Hello,

We supply fitted-kitchen dealers and need a pull-out recycling bin for the narrow 300 mm base cabinet. Households there have no room for two free-standing bins. We expect to sell 60,000 a year.

It needs two separate containers, told apart at a glance: at least 18 litres for general waste and 14 litres for recyclables. People scrape plates into them, so each opening must be at least 150 mm both ways. Both containers must lift out for washing while the unit stays fixed in the cabinet.

The cabinet is 264 mm wide inside. A sink bowl limits the height to 540 mm, and a waste pipe leaves 480 mm of depth behind the door, grip included. The unit may fasten only to the cabinet floor, which is 18 mm chipboard. It should weigh less than 6 kg, because dealers send it by parcel.

It will be opened about 20 times a day for ten years, in a damp cupboard with drips and cleaning agents. Fully open, it must carry 18 kg of waste and take a 120 N pull on the grip. Knees will knock it, so a 50 N sideways push on the frame must not bend it for good. Four fingers, 80 mm across and 18 mm thick, must fit behind the grip. When shut, it must not creep forward against the door.

The cost to make, packed, should stay under 20 euros. Our factory makes plated wire and bar goods. It has no roll-forming line, and final assembly must be a bench job for one person.

Could you send us a design?

Regards,
Purchasing, kitchen fittings

The designer's answer:

## What the cabinet and the user ask

The tight limits are 264 mm of width and 480 mm of depth. The hard load case is the unit fully open, hanging ahead of its fixings. I design for 20 kg of waste (115 N in front, 85 N behind) and a 150 N pull, a little above the brief. Twenty openings a day for ten years is 73,000 cycles, which calls for ball-bearing slides.

## Two wide mouths in a narrow cabinet

| Choice | Option | Result |
|---|---|---|
| Containers | side by side | even at the full 264 mm, each rim is at most 132 mm wide: fails the 150 mm opening |
| | **one behind the other** | openings 226 mm wide; the smaller is 180 mm long, 170 mm below its collar |
| Slides | 450 mm, full extension | about 450 mm of travel leaves the rear rim about 4 mm behind the shut grip |
| | 500 mm, full extension | longer than the 480 mm space |
| | **406 mm, over-travel** | 484 mm of travel puts the rear rim 30 mm ahead of the shut grip |
| Base | 1.5 mm plate under everything | about 1.1 kg; spends most of the mass margin |
| | **two cross straps** | about 0.45 kg |

The rims are 238 and 192 mm long with a 3 mm gap, 433 mm together. The handle adds 21 mm, so the shut depth is 454 mm.

The inner section at mid-height is about 209 x 209 mm in front and 209 x 163 mm behind. Over 458 mm of inside height that gives 20.0 and 15.6 litres.

## Slides beside the feet, buckets above them

The slides stand on edge beside the frame's feet. Each needs 12.7 to 13.5 mm of side space; I set 13.1. The strap ends are 2.5 mm thick and 248 mm apart over the outside.

A straight frame between the slides would narrow both buckets. Instead each upright steps outward by 5.6 mm just above foot level. That gives back 11.2 mm of width, about 1 litre in the front bucket (11.2 x 209 x 458 mm).

The factory cannot roll sections, so the slides are bought whole, ordered for 35 kg a pair. The moving load is about 24 kg: 20 kg of waste and roughly 4 kg of frame and buckets. A rubber bumper at the back grips each inner member and holds the unit shut. Damped self-closing slides would be pleasant, but the cost aim decides against them.

## A frame from two bar sizes and one wire

Uprights, top rails, handle and bands all use 20 x 3 mm S355 flat bar; the floor rails are 10 x 3 mm.

- **Pull:** 150 N over four uprights is 37.5 N each. Times 407 mm from foot screw to handle, that is 15.3 Nm, or 76 MPa (section modulus 200 mm³).
- **Handle:** as a pin-ended bar with the pull at its middle, 150 x 225 / 4 / 30 = 281 MPa, below the 355 MPa yield.
- **Knock:** 50 N halfway up an upright, over a 410 mm span, gives 171 MPa. A band at half height braces the front pair. The rear pair has none and takes the full 171 MPa; fully out, its middle stands only 57 mm ahead of the shut handle.

The buckets stand on 5 mm cross wires. Half of the full front bucket is 62 N on one wire. With pinned ends that gives 133 MPa and 1.2 mm of sag; the floor rails add less than 1 mm. Even with its whole 54 N at mid-span, a floor rail sees 54 x 353 / 4 / 50 = 95 MPa. The bucket collars sit 3 mm above the top rails, so the weight stays on the wires.

A foot ring under each bucket drops between two cross wires with 2.5 mm of play and keeps the bucket from sliding fore and aft.

## Holding down the rear strap

Fully open, the waste gives 115 x 0.416 + 85 x 0.198 = 65 Nm about the front strap. The moving parts add about 12 Nm and the pull 150 x 0.433 = 65 Nm. Over the 344 mm between straps, the rear one lifts with 413 N, or 206 N at each end. Two floor screws there take 103 N each before prying.

The strap bends over a lever of at most 16.75 mm. At the section through its two screw holes that is 127 MPa.

The slides are riveted to the straps. A weld would burn the zinc and heat finished slides close to their balls and bumpers.

## How each piece is made at 60,000 a year

| Piece | Material | Process and what it asks |
|---|---|---|
| Front and rear bucket | PP, black and blue | injection moulded, one cavity each; 2 mm wall, 1° draft, no side cores |
| Upright | S355 bar | cropped, cranked, tapped M4 after welding; thread plugged for plating |
| Top rail, floor rail | S355 bar | cropped square for butt welds |
| Handle, band, rear band | S355 bar | bent the easy way, with a straight piece at each end for the weld |
| Cross wire, long wire | S355 wire | straightened and cropped; resistance welded |
| Strap | galvanised DX51D | progressive die; holes clear of the bends |
| Slides | bought | 45 x 12.7 mm section; holes and windows to order |
| Rivets, M4 x 6 screws | bought | 3 mm semi-tubular; truss head with thread lock |

The welded frame is polished where it shows and chrome plated as a whole, so the welds are covered too.

## Reaching the screws: the order of assembly

1. Weld each side frame from two uprights, a top rail and a floor rail.
2. Butt weld the six cross wires between the sides, up to a stop that sets the width over the feet.
3. Weld on the three long wires, the handle and the two bands. Tap, polish and plate.
4. Run the slides out and rivet them to the straps. The front rivets are reached through a window in the middle member.
5. Lower the frame between the slides and drive four M4 screws, the rear two through a second window.
6. Drop in the buckets.
7. In the kitchen, run the frame out and support it. It then clears both straps, and eight 4 x 16 mm screws go into the floor. They enter the chipboard by 13.5 mm.

## Check against the brief

- **Volume, 18 and 14 litres:** met, about 20 and 15.6.
- **Opening, 150 mm:** met, 170 mm at the narrowest point of the rear mouth.
- **Told apart:** met, black and blue.
- **Lift out for washing:** met, with a limit. Under a worktop that reaches more than 30 mm ahead of the shut handle, the rear bucket must be tilted.
- **Width 264, height 540, depth 480 mm:** met, 248, 485 and 454.
- **Floor fixing only:** met.
- **Mass, 6 kg:** met, about 5.19 kg. My own aim of 4.5 kg is missed by 0.69 kg; to reach it, the welded frame, about 2 kg, must be lightened and its sums redone.
- **18 kg when open:** met by calculation in the wires and floor rails; slides, straps and screws to be tested.
- **120 N pull:** the bars hold 150 N by calculation. DX51D has no guaranteed yield, so the straps are to be tested, with the slide stops and floor screws.
- **50 N knock:** met for single bars, at most 171 MPa where a knee can reach. Sway of the whole frame loads the cross wires at the feet; I estimate 100 MPa in the front two. Two tie the rear feet as well. If the push lands at the top there, with the rear pair carrying it alone and each leg bending in an S, a single wire would take 25 N x 205 mm / 12.3 mm³ = 417 MPa, above the 355 MPa yield; the two share it at about 210 MPa each. Sway is still to be tested.
- **Finger room, 18 mm:** met at handle height, 27 mm in the middle and 21 mm at the edges of an 80 mm hand. The rim overhangs this gap by 9 mm, so the hand enters from below or at a slant.
- **Stays shut; 73,000 openings; damp:** to be tested.
- **Bench assembly by one person:** to be tested; the windows give access to the front rivets and the rear frame screws, and the others lie open with the slides run out.
- **Cost, 20 euros:** not costed. It must be worked out before release, with packing and the slide maker's price. Plain slides, shared bar stock and moulds without side cores serve it.

The main weak spot is the slide. Its travel is 1.19 times its length, so it is made to order. The maker has yet to confirm 35 kg a pair at that travel; until then the slide can't be released. The bodies of both buckets also clear the top rails by only 1.05 mm a side, which leaves little for weld distortion. Trial frames must be measured across the top rails; if these draw in too far, the welding jig must set them wider.

design.py (build123d, millimetres) builds the pieces and their assembly, and ends with product, the parts list, where each made piece names the folder of its shop programs. Its other words: bodies: what moves as one, the first standing still; joins: how the copies of a body hold; joints: a tree, each at 0 in the pose drawn; stops: copies that meet at the end of a range; order: each copy with the way it comes from, and how far; show: about six seconds of the product at work; stands: false if it is held, hung or bolted down; mounted: what a wall, door or bench holds; set: formed after fitting; comes_out: pulls right out; carries: the load of its use; yearly: how many are made in a year; spec: the ratings, loads, sizes and flows of such a product; aside: pushed off its place meanwhile.

FILE: design.py
"""Pull-out recycling bin, 20 L + 15 L: two buckets in a welded chrome frame on ball-bearing slides."""
from math import cos, radians, sin, tan

from build123d import *

HEIGHT, WIDTH = 485, 248

# Buckets; the front edge of the front rim is y = 0
RIM_W, RIM_R, RIM_GAP = 238, 15, 3
FRONT_L, REAR_L = RIM_W, 192  # the front bucket is square, so it seats either way round
FRONT_ARCH, REAR_ARCH, ARCH_RISE = 148, 110, 21  # finger recesses in the collar's sides
WALL, DRAFT = 2, 1
FLOOR_Z, FLOOR_R = 25, 10  # the floors stand on the cross wires
COLLAR_H, COLLAR_INSET, COLLAR_GAP = 39, 4, 3  # the collars stay clear of the top of the frame
BODY_INSET, BODY_R = 9, 12
LIP_H, LIP_T = 9, 1.6
EDGE_R, ROOT_R = 1, 0.5
GUSSET_PITCH, GUSSET_T, GUSSET_DROP = 77, 1.2, 9
RING_H, RING_T, RING_R, RING_PLAY = 4, 1.5, 8, 2.5  # the foot ring drops between two cross wires, which key the bucket
STEP_Z = HEIGHT - COLLAR_H
FRONT_Y, REAR_Y = FRONT_L / 2, FRONT_L + RIM_GAP + REAR_L / 2

# Base straps
STRAP_W, STRAP_T, STRAP_H, STRAP_R, STRAP_CORNER = 35, 2.5, 45, 2.5, 1.5
STRAP_Y = (264.5, 608.5)
RIVET_D, RIVET_HOLE_D, RIVET_PITCH = 3, 3.2, 20  # semi-tubular rivets fix the finished slides without heat
FLARE_D, HOLLOW_D, HOLLOW_L = 4.8, 1.8, 1.2  # their ends are flared flush into countersinks
RIVET_HEAD_D, RIVET_HEAD_H = 6, 1  # inside the slide
FLOOR_HOLE_D, FLOOR_HOLE_SPAN, FLOOR_HOLE_PITCH = 4.5, 212, 18  # two 4 mm screws into the cabinet floor at each end

# Slides, bought whole: standard 45 x 12.7 three-member ball-bearing section, 16 inch, with over-travel; the holes are to order
SLIDE_L, SLIDE_T, GAUGE = 406, 12.7, 1.2
SIDE_SPACE = 13.1  # the middle of the 12.7 +0.8/-0 that such slides ask for
PAD_D = 14
CLEAR_D, SLOT_L = 4.5, 6.5  # M4 clearance; the rear hole of the inner member is a slot
MIDDLE_L, INNER_L = 392, 400
STAGE = 242
MIDDLE_OUT, INNER_OUT = 174, 40
SLIDE_X, SLIDE_Y, SLIDE_Z = WIDTH / 2 - STRAP_T, 231, 25.5
MIDDLE_SHUT, GUIDE_NOSE, TAIL_NOTCH = 2, 2.8, 5
MIDDLE_Y = SLIDE_Y + MIDDLE_SHUT - MIDDLE_OUT
INNER_Y = MIDDLE_Y - GUIDE_NOSE - GAUGE - INNER_OUT
FIRST_STAGE, SECOND_STAGE = [-MIDDLE_OUT, STAGE - MIDDLE_OUT], [-INNER_OUT, STAGE - INNER_OUT]  # shut, fully out
BALL_D, RACE_R, BALLS = 4.7, 3, 16
OUTER_ROW, INNER_ROW = (-5.7, 18.9), (-8, 13.35)  # ball centres in the section
ROW_Y, ROW_L = 9, 140
OUTER_WEB = [(-GAUGE / 2, 0), (-GAUGE / 2, 20.4)]  # half centre lines of the members' webs
MIDDLE_WEB = [(-4.6, 0), (-4.6, 6.3), (-2.4, 8.5), (-2.4, 16.6)]
INNER_WEB = [(GAUGE / 2 - SLIDE_T, 0), (GAUGE / 2 - SLIDE_T, 11.4)]
LANCE, LANCE_PITCH, NOTCH_H = 4, 33, 23
GUIDE_L, GUIDE_H, GUIDE_T, GUIDE_X = 25, 18.5, 4.5, -4
WINDOW_HEAD_Y, WINDOW_STEM_Y, NOSE_HOLE_Y, NOSE_HOLE_D = 6.5, 15, 27, 4
ACCESS_L, ACCESS_H, ACCESS_Y = 32, 11, 173  # window for the rear frame screw
STRAP_ACCESS_Y = STRAP_Y[0] - MIDDLE_Y + FIRST_STAGE[1]  # fully out, a second window lies over the front rivets
TANG_L, TANG_H, BARB_L, BARB_H = 8.5, 13, 2, 16  # the back stop, turned in from the notch; its barbs keep the bumper on
BUMPER_T, BUMPER_H, BUMPER_BACK, GRIP_T, GRIP_L, GRIP_H = 3.4, 28, 2, 9, 5, 19.8
TAB_W, TAB_H, TAB_X = 7.6, 21, -8.6

# Frame of round-edge flat bar
BAR_W, BAR_T, BAR_EDGE, BEND_R = 20, 3, 0.5, 8
FRAME_W = 228
UPRIGHT_Y = (33, 406)
FOOT_Z, CRANK_Z, CRANK_ANGLE = 13, 44, 15
BAND_Z, BAND_DEPTH = 234, 16
REAR_BAND_DEPTH = 14  # it closes the top at the rear
HANDLE_DEPTH = 18
BOW_R, BOW_ANGLE, BOW_ROOT_R, BOW_FLANK = 135, 32, 15, 6
SCREW_D, SCREW_PITCH, SCREW_L, HEAD_D, HEAD_H = 4, 0.7, 6, 9.4, 2.5  # JIS B 1111 truss head M4
FLOOR_RAIL_W = 10  # between the feet, behind the slides
SIDE_X = (FRAME_W - BAR_T) / 2
FOOT_X = SLIDE_X - SIDE_SPACE - BAR_T / 2
FRAME_H = STEP_Z - COLLAR_GAP
TOP_Z = FRAME_H - BAR_W / 2
RAIL_L = UPRIGHT_Y[1] - UPRIGHT_Y[0] - BAR_W

# Wire floor: two cross wires tie each pair of feet against sway, and one lies before and behind each foot ring
WIRE_D, WIRE_CHAMFER = 5, 0.5
UPSET_D, UPSET_L = 6, 1.5  # collar that each butt weld throws up
WIRE_OFFSET = 6.5  # from the middle of a foot
LONG_PITCH, LONG_OVERHANG = 72, 3
SET_DOWN = 0.04  # the wires sink into each other at the welds
WIRE_Z = FLOOR_Z - WIRE_D / 2
FRONT_BAY, REAR_BAY = 2 * (FRONT_Y - UPRIGHT_Y[0] - WIRE_OFFSET), 2 * (UPRIGHT_Y[1] - WIRE_OFFSET - REAR_Y)
CROSS_Y = [UPRIGHT_Y[0] - WIRE_OFFSET, FRONT_Y - FRONT_BAY / 2, FRONT_Y + FRONT_BAY / 2,
           REAR_Y - REAR_BAY / 2, REAR_Y + REAR_BAY / 2, UPRIGHT_Y[1] + WIRE_OFFSET]
CROSS_L, LONG_L = 2 * FOOT_X - BAR_T, CROSS_Y[-1] - CROSS_Y[0] + 2 * LONG_OVERHANG

SLOPE = tan(radians(DRAFT))
ON_BASE = (Align.CENTER, Align.CENTER, Align.MIN)

# Centre lines of the formed bars: (straight, then a bend's angle to the left, its radius)
CRANK_LEAD = BEND_R * tan(radians(CRANK_ANGLE / 2))
CRANK_RUN = (SIDE_X - FOOT_X) / sin(radians(CRANK_ANGLE))
UPRIGHT_PATH = [(CRANK_Z - FOOT_Z - CRANK_LEAD, -CRANK_ANGLE, BEND_R),
                (CRANK_RUN - 2 * CRANK_LEAD, CRANK_ANGLE, BEND_R),
                (FRAME_H - CRANK_Z - CRANK_RUN * cos(radians(CRANK_ANGLE)) - CRANK_LEAD, 0, 0)]
BAND_PATH, REAR_BAND_PATH = [[(leg, -90, BEND_R), (2 * (SIDE_X - BEND_R), -90, BEND_R), (leg, 0, 0)]
                             for leg in (BAND_DEPTH - BAR_T / 2 - BEND_R, REAR_BAND_DEPTH - BAR_T / 2 - BEND_R)]
HANDLE_LEG = HANDLE_DEPTH - BAR_T / 2 - BEND_R
HANDLE_FLAT = SIDE_X - BEND_R - (BOW_R + BOW_ROOT_R) * sin(radians(BOW_ANGLE)) - BOW_FLANK * cos(radians(BOW_ANGLE))
HANDLE_PATH = [(HANDLE_LEG, -90, BEND_R), (HANDLE_FLAT, BOW_ANGLE, BOW_ROOT_R), (BOW_FLANK, -2 * BOW_ANGLE, BOW_R),
               (BOW_FLANK, BOW_ANGLE, BOW_ROOT_R), (HANDLE_FLAT, -90, BEND_R), (HANDLE_LEG, 0, 0)]


def tapered_box(length, inset, radius, top, bottom, draft=DRAFT):
    """A round-cornered prism that stands inset from the rim at its top and narrows downward."""
    with BuildPart() as box:
        for z in (top, bottom):
            side = inset + (top - z) * tan(radians(draft))
            with BuildSketch(Plane.XY.offset(z)):
                RectangleRounded(RIM_W - 2 * side, length - 2 * side, radius)
        loft(ruled=True)
    return box.part


def bucket_form(length, arch, depth):
    """Body and collar as a solid, taken depth under the outer skin."""
    arch_r = (arch ** 2 / 4 + ARCH_RISE ** 2) / (2 * ARCH_RISE)
    with BuildPart() as form:
        add(tapered_box(length, COLLAR_INSET + depth, RIM_R - COLLAR_INSET - depth, HEIGHT, STEP_Z + depth))
        with BuildSketch(Plane.YZ), Locations((0, STEP_Z + ARCH_RISE - arch_r)):
            Circle(arch_r + depth)
        extrude(amount=RIM_W, both=True, mode=Mode.SUBTRACT)
        add(tapered_box(length, BODY_INSET - COLLAR_H * SLOPE + depth, BODY_R - depth, HEIGHT, FLOOR_Z + depth))
        fillet(form.edges().group_by(Axis.Z)[0], FLOOR_R - depth)
        step = form.faces().filter_by(lambda f: f.normal_at().Z < -0.5 and f.center().Z > BAND_Z)
        fillet(step.edges().filter_by(lambda e: e.length > BODY_INSET), EDGE_R)
    return form.part


def gussets(length):
    # three drafted ribs under the lip of each cross wall
    y_out, y_in = length / 2 - LIP_T / 2, length / 2 - COLLAR_INSET - WALL / 2
    top, bottom = HEIGHT - WALL / 2, HEIGHT - LIP_H - GUSSET_DROP
    with BuildPart() as ribs:
        with BuildSketch(Plane.XY.offset(top)), GridLocations(GUSSET_PITCH, 0, 3, 1):
            Rectangle(GUSSET_T, length)
        extrude(amount=bottom - top, taper=DRAFT)
        with BuildSketch(Plane.YZ):
            Polygon((y_in, bottom), (y_out, HEIGHT - LIP_H), (y_out, top), (y_in, top), align=None)
            mirror(about=Plane.YZ)
        extrude(amount=RIM_W / 2, both=True, mode=Mode.INTERSECT)
    return ribs.part


def bucket(length, arch, bay):
    """The origin lies on the cabinet floor, under the middle of the bucket."""
    lip_z, ring_z = HEIGHT - LIP_H, FLOOR_Z - RING_H
    ring_inset = (length - bay + WIRE_D) / 2 + RING_PLAY
    with BuildPart() as shell:
        # turned-down lip
        add(tapered_box(length, LIP_H * SLOPE, RIM_R, HEIGHT, lip_z, -DRAFT))
        add(tapered_box(length, LIP_T + 2 * LIP_H * SLOPE, RIM_R - LIP_T, HEIGHT - WALL, lip_z, -DRAFT), mode=Mode.SUBTRACT)
        add(bucket_form(length, arch, 0))
        # foot ring; it also keeps the gate, which is trimmed to 1 mm, off the ground
        add(tapered_box(length, ring_inset, RING_R, FLOOR_Z, ring_z))
        add(tapered_box(length, ring_inset + RING_T, RING_R - RING_T, FLOOR_Z, ring_z, -DRAFT), mode=Mode.SUBTRACT)
        within, around = shell.faces().filter_by(Plane.XY).filter_by_position(Axis.Z, FLOOR_Z - 1, FLOOR_Z + 1).sort_by(lambda f: len(f.wires()))
        groove = shell.faces().filter_by(Plane.XY).sort_by(Axis.Z)[-2]
        fillet(around.inner_wires()[0].edges() + within.edges() + groove.edges(), ROOT_R)
        add(gussets(length))
        add(bucket_form(length, arch, WALL), mode=Mode.SUBTRACT)
        fillet(shell.edges().group_by(Axis.Z)[-1], EDGE_R)
    return shell.part


def make_front_bucket():
    return bucket(FRONT_L, FRONT_ARCH, FRONT_BAY)


def make_rear_bucket():
    return bucket(REAR_L, REAR_ARCH, REAR_BAY)


def formed_bar(path, start, heading):
    """Flat bar standing on edge, bent along a path in the XY plane."""
    with BuildPart() as bar:
        with BuildSketch(Plane(start, x_dir=(0, 0, 1), z_dir=heading)):
            RectangleRounded(BAR_W, BAR_T, BAR_EDGE)
        with BuildLine():
            at, way = Vector(start), Vector(heading)
            for straight, angle, radius in path:
                last = Line(at, at + way * straight)
                if angle:
                    last = JernArc(last @ 1, way, radius, angle)
                at, way = last @ 1, last % 1
        sweep()
    return bar.part


def make_upright():
    with BuildPart() as upright:
        add(formed_bar(UPRIGHT_PATH, (0, 0, 0), (0, 1, 0)), rotation=(90, 0, 0))
        with Locations(Plane.YZ.offset(BAR_T / 2)), Locations((0, SLIDE_Z - FOOT_Z)):
            Hole(SCREW_D / 2, BAR_T)  # tapped M4
    return upright.part


def make_handle():
    return formed_bar(HANDLE_PATH, (SIDE_X, 0, 0), (0, -1, 0))


def make_band():
    return formed_bar(BAND_PATH, (SIDE_X, 0, 0), (0, -1, 0))


def make_rear_band():
    return formed_bar(REAR_BAND_PATH, (SIDE_X, 0, 0), (0, -1, 0))


def straight_rail(width):
    with BuildPart() as rail:
        with BuildSketch(Plane.XZ):
            RectangleRounded(BAR_T, width, BAR_EDGE)
        extrude(amount=RAIL_L / 2, both=True)
    return rail.part


def make_top_rail():
    return straight_rail(BAR_W)


def make_floor_rail():
    return straight_rail(FLOOR_RAIL_W)


def make_cross_wire():
    with BuildPart() as wire:
        Cylinder(WIRE_D / 2, CROSS_L, rotation=(0, 90, 0))
        with GridLocations(CROSS_L - UPSET_L, 0, 2, 1):
            Cylinder(UPSET_D / 2, UPSET_L, rotation=(0, 90, 0))
    return wire.part


def make_long_wire():
    with BuildPart() as wire:
        Cylinder(WIRE_D / 2, LONG_L, rotation=(90, 0, 0))
        chamfer(wire.edges().filter_by(GeomType.CIRCLE), WIRE_CHAMFER)
    return wire.part


def make_strap():
    with BuildPart() as strap:
        with BuildSketch(Plane.XZ) as section:
            Rectangle(WIDTH, STRAP_H, align=(Align.CENTER, Align.MIN))
            fillet(section.vertices().group_by(Axis.Y)[0], STRAP_R + STRAP_T)
            with Locations((0, STRAP_T)):
                RectangleRounded(2 * SLIDE_X, 2 * STRAP_H, STRAP_R, align=(Align.CENTER, Align.MIN), mode=Mode.SUBTRACT)
        extrude(amount=STRAP_W / 2, both=True)
        fillet(strap.edges().filter_by(Axis.X).group_by(Axis.Z)[-1], STRAP_CORNER)
        with GridLocations(FLOOR_HOLE_SPAN, FLOOR_HOLE_PITCH, 2, 2):
            Hole(FLOOR_HOLE_D / 2)
        with Locations(*[Plane((side * WIDTH / 2, 0, SLIDE_Z), (0, 1, 0), (side, 0, 0)) for side in (1, -1)]):
            with GridLocations(RIVET_PITCH, 0, 2, 1):
                CounterSinkHole(RIVET_HOLE_D / 2, FLARE_D / 2, 2 * STRAP_T, 90)
    return strap.part


# The slide's parts: x = 0 is the back of the outer member, y = 0 each member's nose, z = 0 the axis.
def on_race(row, angle):
    return row[0] + RACE_R * cos(radians(angle)), row[1] + RACE_R * sin(radians(angle))


def channel(web, races, length):
    """A rolled member: half of its centre line runs up the web and round the races (row, from, to)."""
    with BuildPart() as member:
        with BuildSketch(Plane.XZ):
            with BuildLine():
                at = Polyline(*web, on_race(*races[0][:2])) @ 1
                for row, start, end in races:
                    at = ThreePointArc(at, on_race(row, (start + end) / 2), on_race(row, end)) @ 1
                mirror(about=Plane.XZ)
                offset(amount=GAUGE / 2, side=Side.BOTH)
            make_face()
        extrude(amount=-length)
    return member.part


def make_slide_outer():
    tail = SLIDE_L - TAIL_NOTCH
    with BuildPart() as outer:
        add(channel(OUTER_WEB, [(OUTER_ROW, 30, 160)], SLIDE_L))
        with BuildSketch(Plane.YZ):
            with Locations((ROW_Y - LANCE / 2, 0)):
                SlotOverall(SLOT_L, CLEAR_D)
                with GridLocations(0, LANCE_PITCH, 1, 2):
                    Rectangle(LANCE, LANCE)
            with Locations(*[(y - SLIDE_Y, 0) for y in STRAP_Y]), GridLocations(RIVET_PITCH, 0, 2, 1):
                Circle(RIVET_HOLE_D / 2)
            with Locations((SLIDE_L, 0)):
                Rectangle(2 * TAIL_NOTCH, NOTCH_H)
        extrude(amount=-GAUGE, mode=Mode.SUBTRACT)
        with Locations((-2.5, ROW_Y - LANCE / 2, 0)), Locations(*[(0, 0, up * (LANCE_PITCH + LANCE + GAUGE) / 2) for up in (1, -1)]):
            Box(5, LANCE, GAUGE)  # lanced front stops
        with BuildSketch(Plane.XZ.offset(-tail)):
            Rectangle(TANG_L, TANG_H, align=(Align.MAX, Align.CENTER))
            with Locations((BARB_L / 2 - TANG_L, 0)):
                Rectangle(BARB_L, BARB_H)
        extrude(amount=GAUGE)
    return outer.part


def make_slide_middle():
    with BuildPart() as middle:
        add(channel(MIDDLE_WEB, [(OUTER_ROW, -38, -112.5), (INNER_ROW, 67.5, 145)], MIDDLE_L))
        with BuildSketch(Plane.YZ):
            # the guide snaps into a T-shaped window
            with Locations((WINDOW_HEAD_Y, 0)):
                RectangleRounded(8, 18, 2)
            with Locations((WINDOW_STEM_Y, 0)):
                Rectangle(14, 9)
            with Locations((NOSE_HOLE_Y, 0)):
                Circle(NOSE_HOLE_D / 2)
            with Locations((ACCESS_Y, 0), (STRAP_ACCESS_Y, 0)):
                RectangleRounded(ACCESS_L, ACCESS_H, 1)
        extrude(amount=-SLIDE_T, mode=Mode.SUBTRACT)
        with Locations((OUTER_ROW[0], ROW_Y + ROW_L + STAGE - MIDDLE_SHUT, 0)), Locations((0, 0, 18), (0, 0, -18)):
            Box(2, 2, 4, align=(Align.CENTER, Align.MIN, Align.CENTER))  # stop lugs
    return middle.part


def make_slide_inner():
    with BuildPart() as inner:
        add(channel(INNER_WEB, [(INNER_ROW, -150, -35)], INNER_L))
        with BuildSketch(Plane.XZ), Locations((TAB_X, 0)):
            RectangleRounded(TAB_W, TAB_H, 2)  # front tab
        extrude(amount=-GAUGE)
        with BuildSketch(Plane.YZ.offset(-SLIDE_T)), Locations(*[(y - INNER_Y, 0) for y in UPRIGHT_Y]):
            Circle(PAD_D / 2)
        extrude(amount=SLIDE_T - SIDE_SPACE)
        with BuildSketch(Plane.YZ):
            with Locations((UPRIGHT_Y[0] - INNER_Y, 0)):
                Circle(CLEAR_D / 2)
            with Locations((UPRIGHT_Y[1] - INNER_Y, 0)):
                SlotOverall(SLOT_L, CLEAR_D)
        extrude(amount=-SIDE_SPACE, mode=Mode.SUBTRACT)
        with Locations((INNER_ROW[0], ROW_Y + ROW_L + STAGE + GUIDE_NOSE + GAUGE, 0)), Locations((0, 0, 12.5), (0, 0, -12.5)):
            Box(2, 4, 4, align=(Align.CENTER, Align.MIN, Align.CENTER))  # stop lugs
    return inner.part


def make_slide_guide():
    """It leads the inner member, and its ears stop the inner ball strips."""
    with BuildPart() as guide:
        with BuildSketch(Plane.YZ.offset(GUIDE_X)), Locations((-GUIDE_NOSE, 0)):
            RectangleRounded(GUIDE_L, GUIDE_H, 2.5, align=(Align.MIN, Align.CENTER))
        extrude(amount=-GUIDE_T)
        with BuildSketch(Plane.XZ):
            with Locations((GUIDE_X - 0.3, 0)):
                Rectangle(0.8, 29)
            with Locations((INNER_ROW[0], 0)), GridLocations(0, 2 * INNER_ROW[1], 1, 2):
                Circle(BALL_D / 2)
                with Locations((2, 0)):
                    Rectangle(4, 1.6)
        extrude(amount=-ROW_Y)
        add(make_slide_middle(), mode=Mode.SUBTRACT)
    return guide.part


def make_slide_bumper():
    """It sits over the barbed tang and ends the middle member's way in; its nose grips the inner member's tail to hold the frame shut."""
    back = SLIDE_L - TAIL_NOTCH + BUMPER_BACK
    with BuildPart() as bumper:
        with Locations((-GAUGE, back, 0)):
            Box(BUMPER_T, back - MIDDLE_SHUT - MIDDLE_L, BUMPER_H, align=(Align.MAX, Align.MAX, Align.CENTER))
            Box(GRIP_T, BUMPER_BACK + GAUGE + GRIP_L, GRIP_H, align=(Align.MAX, Align.MAX, Align.CENTER))
        chamfer(bumper.edges().filter_by(Axis.X).group_by(SortBy.LENGTH)[-1].sort_by(Axis.Y)[:2], 1)
        add(make_slide_outer(), mode=Mode.SUBTRACT)
    return bumper.part


def make_slide_balls():
    with BuildPart() as strip:
        Box(3, ROW_L, 2, align=(Align.CENTER, Align.MIN, Align.CENTER))
        with Locations((0, ROW_L / 2, 0)), GridLocations(0, (ROW_L - 2 * BALL_D) / (BALLS - 1), 1, BALLS):
            Sphere(BALL_D / 2, rotation=(90, 0, 0))
    return strip.part


def make_frame_screw():
    with BuildPart() as screw:
        with BuildSketch(Plane.XZ):
            with BuildLine():
                Polyline((0, HEAD_H), (0, -SCREW_L), (SCREW_D / 2, -SCREW_L), (SCREW_D / 2, 0), (HEAD_D / 2, 0), (HEAD_D / 2, 0.5))
                TangentArc((0, HEAD_H), (HEAD_D / 2, 0.5), tangent=(1, 0))
            make_face()
        revolve()
        with BuildSketch(Plane.XZ, Plane.YZ):
            Polygon((-0.8, 0.3), (0.8, 0.3), (2.4, HEAD_H), (-2.4, HEAD_H), align=None)  # cross recess
        extrude(amount=0.5, both=True, mode=Mode.SUBTRACT)
    return screw.part


def make_rivet():
    """As set; the origin lies under the head."""
    grip = GAUGE + STRAP_T
    with BuildPart() as rivet:
        with BuildSketch(Plane.XZ):
            Polygon((0, -RIVET_HEAD_H), (RIVET_HEAD_D / 2, -RIVET_HEAD_H), (RIVET_HEAD_D / 2, 0), (RIVET_D / 2, 0),
                    (RIVET_D / 2, grip - (FLARE_D - RIVET_D) / 2), (FLARE_D / 2, grip), (0, grip), align=None)
        revolve()
        with Locations((0, 0, grip)):
            CounterSinkHole(HOLLOW_D / 2, RIVET_D / 2, HOLLOW_L, 90)
    return rivet.part

if __name__ == "__main__":
    upright, top_rail, floor_rail, strap = make_upright(), make_top_rail(), make_floor_rail(), make_strap()
    cross_wire, long_wire, screw, rivet = make_cross_wire(), make_long_wire(), make_frame_screw(), make_rivet()
    outer, middle, inner = make_slide_outer(), make_slide_middle(), make_slide_inner()
    guide, bumper, balls = make_slide_guide(), make_slide_bumper(), make_slide_balls()
    front, rear = UPRIGHT_Y
    sides = ((1, 0), (-1, 180))  # right, left
    slides = [Location((s * SLIDE_X, 0, SLIDE_Z), (0, turn, 0)) for s, turn in sides]
    assembly = Compound(children=[
        *[Pos(0, y, 0) * strap for y in STRAP_Y],  # Strap
        *[at * Pos(0, SLIDE_Y, 0) * outer for at in slides],  # Slide outer
        *[at * Pos(0, SLIDE_Y, 0) * bumper for at in slides],  # Slide bumper
        *[at * Pos(0, MIDDLE_Y, 0) * middle for at in slides],  # Slide middle
        *[at * Pos(0, MIDDLE_Y, 0) * guide for at in slides],  # Slide guide
        *[at * Pos(0, INNER_Y, 0) * inner for at in slides],  # Slide inner
        *[at * Pos(x, y + ROW_Y, up * z) * balls for at in slides for y, (x, z) in ((SLIDE_Y, OUTER_ROW), (MIDDLE_Y, INNER_ROW)) for up in (1, -1)],  # Slide balls
        *[at * Location((-GAUGE, y + k * RIVET_PITCH / 2, 0), (0, 90, 0)) * rivet for at in slides for y in STRAP_Y for k in (-1, 1)],  # Rivet
        *[Location((s * FOOT_X, y, FOOT_Z), (0, 0, turn)) * upright for s, turn in sides for y in UPRIGHT_Y],  # Upright
        *[Pos(s * SIDE_X, (front + rear) / 2, TOP_Z) * top_rail for s, _ in sides],  # Top rail
        *[Pos(s * FOOT_X, (front + rear) / 2, WIRE_Z) * floor_rail for s, _ in sides],  # Floor rail
        Pos(0, front - BAR_W / 2, TOP_Z) * make_handle(),  # Handle-1
        Pos(0, front - BAR_W / 2, BAND_Z) * make_band(),  # Band-1
        Location((0, rear + BAR_W / 2, TOP_Z), (0, 0, 180)) * make_rear_band(),  # Rear band-1
        *[Pos(0, y, WIRE_Z) * cross_wire for y in CROSS_Y],  # Cross wire
        *[Pos(k * LONG_PITCH, (CROSS_Y[0] + CROSS_Y[-1]) / 2, WIRE_Z - WIRE_D + SET_DOWN) * long_wire for k in (-1, 0, 1)],  # Long wire
        *[at * Location((GAUGE - SLIDE_T, y, 0), (0, 90, 0)) * screw for at in slides for y in UPRIGHT_Y],  # Frame screw
        Pos(0, FRONT_Y, 0) * make_front_bucket(),  # Front bucket-1
        Pos(0, REAR_Y, 0) * make_rear_bucket(),  # Rear bucket-1
    ])


def copies(piece, *numbers):
    return [f"{piece}-{n}" for n in numbers]


SLIDE = "ball-bearing drawer slide 45 x 12.7 x 406, three members, over-travel 484, hold-in detent, 35 kg a pair"
CHROME = {"material": "structural steel S355", "finish": "chrome"}
ZINC = {"bought": SLIDE, "material": "steel DC01", "finish": "zinc steel"}
UP, OUT = [0, 0, 1], [0, -1, 0]
RIGHT_RIVETS, LEFT_RIVETS = copies("Rivet", 1, 2, 3, 4), copies("Rivet", 5, 6, 7, 8)
TRACK = copies("Strap", 1, 2) + RIGHT_RIVETS + LEFT_RIVETS + copies("Slide outer", 1, 2) + copies("Slide bumper", 1, 2) + copies("Slide balls", 1, 2, 5, 6)
RIGHT_MIDDLE = ["Slide middle-1", "Slide guide-1"] + copies("Slide balls", 3, 4)
LEFT_MIDDLE = ["Slide middle-2", "Slide guide-2"] + copies("Slide balls", 7, 8)
RIGHT_SLIDE = RIGHT_MIDDLE + ["Slide outer-1", "Slide bumper-1", "Slide inner-1"] + copies("Slide balls", 1, 2)
LEFT_SLIDE = LEFT_MIDDLE + ["Slide outer-2", "Slide bumper-2", "Slide inner-2"] + copies("Slide balls", 5, 6)
CROSS_WIRES, LONG_WIRES = copies("Cross wire", 1, 2, 3, 4, 5, 6), copies("Long wire", 1, 2, 3)
SLIDES_OUT = {**{c: [0, -FIRST_STAGE[1], 0] for c in RIGHT_MIDDLE + LEFT_MIDDLE},
              **{c: [0, -FIRST_STAGE[1] - SECOND_STAGE[1], 0] for c in copies("Slide inner", 1, 2)}}
TO_WINDOW = UPRIGHT_Y[1] - MIDDLE_Y - ACCESS_Y  # the second stage brings the rear screws to their windows
RUN_OUT = {**{c: [0, FIRST_STAGE[1] + TO_WINDOW, 0] for c in TRACK}, **{c: [0, TO_WINDOW, 0] for c in RIGHT_MIDDLE + LEFT_MIDDLE}}

product = {
    "name": "Pull-out recycling bin",
    "yearly": 60000,
    "pieces": {
        "Front bucket": {"folder": "front_bucket", "material": "PP", "finish": "black plastic"},
        "Rear bucket": {"folder": "rear_bucket", "material": "PP", "finish": "#0668c8 plastic"},
        "Upright": {"folder": "upright", **CHROME},
        "Top rail": {"folder": "top_rail", **CHROME},
        "Floor rail": {"folder": "floor_rail", **CHROME},
        "Handle": {"folder": "handle", **CHROME},
        "Band": {"folder": "band", **CHROME},
        "Rear band": {"folder": "rear_band", **CHROME},
        "Cross wire": {"folder": "cross_wire", **CHROME},
        "Long wire": {"folder": "long_wire", **CHROME},
        "Strap": {"folder": "strap", "material": "galvanised steel DX51D", "finish": "zinc steel"},
        "Slide outer": ZINC,
        "Slide middle": ZINC,
        "Slide inner": ZINC,
        "Slide balls": {"bought": SLIDE, "material": "bearing steel 100Cr6", "finish": "steel"},
        "Slide guide": {"bought": SLIDE, "material": "acetal (POM)", "finish": "black plastic"},
        "Slide bumper": {"bought": SLIDE, "material": "rubber NBR", "finish": "black rubber"},
        "Rivet": {"bought": "semi-tubular rivet 3 x 5, flat head", "material": "cold-heading steel C10C", "finish": "zinc steel", "set": True},
        "Frame screw": {"bought": "truss head screw M4x6, cross recess, thread lock", "material": "cold-heading steel C10C", "finish": "zinc steel",
                        "threads": [{"male": True, "d": SCREW_D, "pitch": SCREW_PITCH, "from": [0, 0, 0], "to": [0, 0, -SCREW_L]}]},
    },
    "bodies": {
        "track": TRACK,
        "right middle": RIGHT_MIDDLE,
        "left middle": LEFT_MIDDLE,
        "frame": copies("Slide inner", 1, 2) + copies("Upright", 1, 2, 3, 4) + copies("Top rail", 1, 2) + copies("Floor rail", 1, 2)
        + ["Handle-1", "Band-1", "Rear band-1"] + CROSS_WIRES + LONG_WIRES + copies("Frame screw", 1, 2, 3, 4),
        "front bucket": ["Front bucket-1"],
        "rear bucket": ["Rear bucket-1"],
    },
    "joins": [
        *[[a, f"Strap-{n}", "stake"] for a, n in zip(RIGHT_RIVETS + LEFT_RIVETS, (1, 1, 2, 2) * 2)],
        # TIG butt welds, dressed flush where they show
        *[[f"{rail}-{side}", f"Upright-{n}", "weld"] for rail in ("Top rail", "Floor rail") for side, ends in ((1, (1, 2)), (2, (3, 4))) for n in ends],
        *[[a, f"Upright-{n}", "weld"] for a, ends in (("Handle-1", (1, 3)), ("Band-1", (1, 3)), ("Rear band-1", (2, 4))) for n in ends],
        # resistance welds
        *[[a, b, "weld"] for a in copies("Cross wire", 1, 2) for b in copies("Upright", 1, 3)],
        *[[a, b, "weld"] for a in copies("Cross wire", 3, 4) for b in copies("Floor rail", 1, 2)],
        *[[a, b, "weld"] for a in copies("Cross wire", 5, 6) for b in copies("Upright", 2, 4)],
        *[[a, b, "weld"] for a in LONG_WIRES for b in CROSS_WIRES],
    ],
    # The frame rides on both middle members and takes each along at its stops; the left one has a joint of its own
    "joints": [
        *[{"name": name, "type": "slide", "on": "track", "moves": body, "at": [side * SLIDE_X, SLIDE_Y, SLIDE_Z], "axis": OUT, "range": FIRST_STAGE}
          for name, body, side in (("first stage", "right middle", 1), ("left first stage", "left middle", -1))],
        {"name": "second stage", "type": "slide", "on": "right middle", "moves": "frame", "at": [SLIDE_X, MIDDLE_Y, SLIDE_Z], "axis": OUT, "range": SECOND_STAGE},
        {"name": "lift front", "type": "slide", "on": "frame", "moves": "front bucket", "at": [0, FRONT_Y, FRAME_H], "axis": UP, "range": [0, FRAME_H], "comes_out": True},
        {"name": "lift rear", "type": "slide", "on": "frame", "moves": "rear bucket", "at": [0, REAR_Y, FRAME_H], "axis": UP, "range": [0, FRAME_H], "comes_out": True},
    ],
    "stops": [
        {"joint": "first stage", "at": FIRST_STAGE[0], "between": ["Slide middle-1", "Slide bumper-1"]},
        {"joint": "first stage", "at": FIRST_STAGE[1], "between": ["Slide middle-1", "Slide balls-1"]},
        {"joint": "second stage", "at": SECOND_STAGE[0], "between": ["Slide inner-1", "Slide guide-1"]},
        {"joint": "second stage", "at": SECOND_STAGE[1], "between": ["Slide inner-1", "Slide balls-3"]},
        {"joint": "lift front", "at": 0, "between": ["Front bucket-1", "Cross wire-2"]},
        {"joint": "lift rear", "at": 0, "between": ["Rear bucket-1", "Cross wire-5"]},
    ],
    "order": [
        {"put": copies("Strap", 1, 2)},
        # the slides go on whole; run fully out, they bare the rivet holes
        {"put": RIGHT_SLIDE, "path": [[-5, 0, 0], [0, 0, 60]]},
        {"put": LEFT_SLIDE, "path": [[5, 0, 0], [0, 0, 60]]},
        {"put": RIGHT_RIVETS, "from": [-1, 0, 0], "travel": 20, "aside": SLIDES_OUT},
        {"put": LEFT_RIVETS, "from": [1, 0, 0], "travel": 20, "aside": SLIDES_OUT},
        {"group": "right side", "steps": [
            {"put": copies("Upright", 1, 2)},  # held by the welding jig
            {"put": ["Top rail-1", "Floor rail-1"], "from": [1, 0, 0], "travel": 20}]},
        {"group": "left side", "steps": [
            {"put": copies("Upright", 3, 4)},
            {"put": ["Top rail-2", "Floor rail-2"], "from": [-1, 0, 0], "travel": 20}]},
        # the butt welder upsets the cross wires between the two sides up to a fixed stop, which sets the width over the feet
        {"group": "weldment", "steps": [
            {"put": CROSS_WIRES},
            {"put": ["@right side"], "from": [1, 0, 0], "travel": 20},
            {"put": ["@left side"], "from": [-1, 0, 0], "travel": 20},
            {"put": LONG_WIRES, "from": [0, 0, -1], "travel": 20},
            {"put": ["Handle-1", "Band-1"], "from": [0, -1, 0], "travel": 30},
            {"put": ["Rear band-1"], "from": [0, 1, 0], "travel": 30}]},
        {"put": ["@weldment"], "from": UP, "travel": 60},
        {"put": ["Frame screw-1"], "from": [1, 0, 0], "travel": 20},
        {"put": ["Frame screw-3"], "from": [-1, 0, 0], "travel": 20},
        {"put": ["Frame screw-2"], "from": [1, 0, 0], "travel": 20, "aside": RUN_OUT},
        {"put": ["Frame screw-4"], "from": [-1, 0, 0], "travel": 20, "aside": RUN_OUT},
        {"put": ["Front bucket-1", "Rear bucket-1"], "from": UP, "travel": FRAME_H},
    ],
    "show": [
        {"move": {"first stage": FIRST_STAGE[0], "left first stage": FIRST_STAGE[0], "second stage": SECOND_STAGE[0]}, "seconds": 1},
        {"move": {"first stage": FIRST_STAGE[1], "left first stage": FIRST_STAGE[1], "second stage": SECOND_STAGE[1]}, "seconds": 1.6},
        {"move": {"lift rear": FRAME_H}, "seconds": 1.2},
        {"move": {"lift rear": 0}, "seconds": 1.2},
        {"move": {"first stage": 0, "left first stage": 0, "second stage": 0}, "seconds": 1},
    ],
    "carries": [{"on": ["Front bucket-1"], "newtons": 115}, {"on": ["Rear bucket-1"], "newtons": 85}],
    "stands": False,
    "mounted": copies("Strap", 1, 2),  # by eight 4 x 16 pan-head wood screws, which are not drawn
    "spec": {"size": [WIDTH, None, HEIGHT], "loads": [{"on": "Handle-1", "newtons": 150, "way": OUT}], "grams": 4500},
}
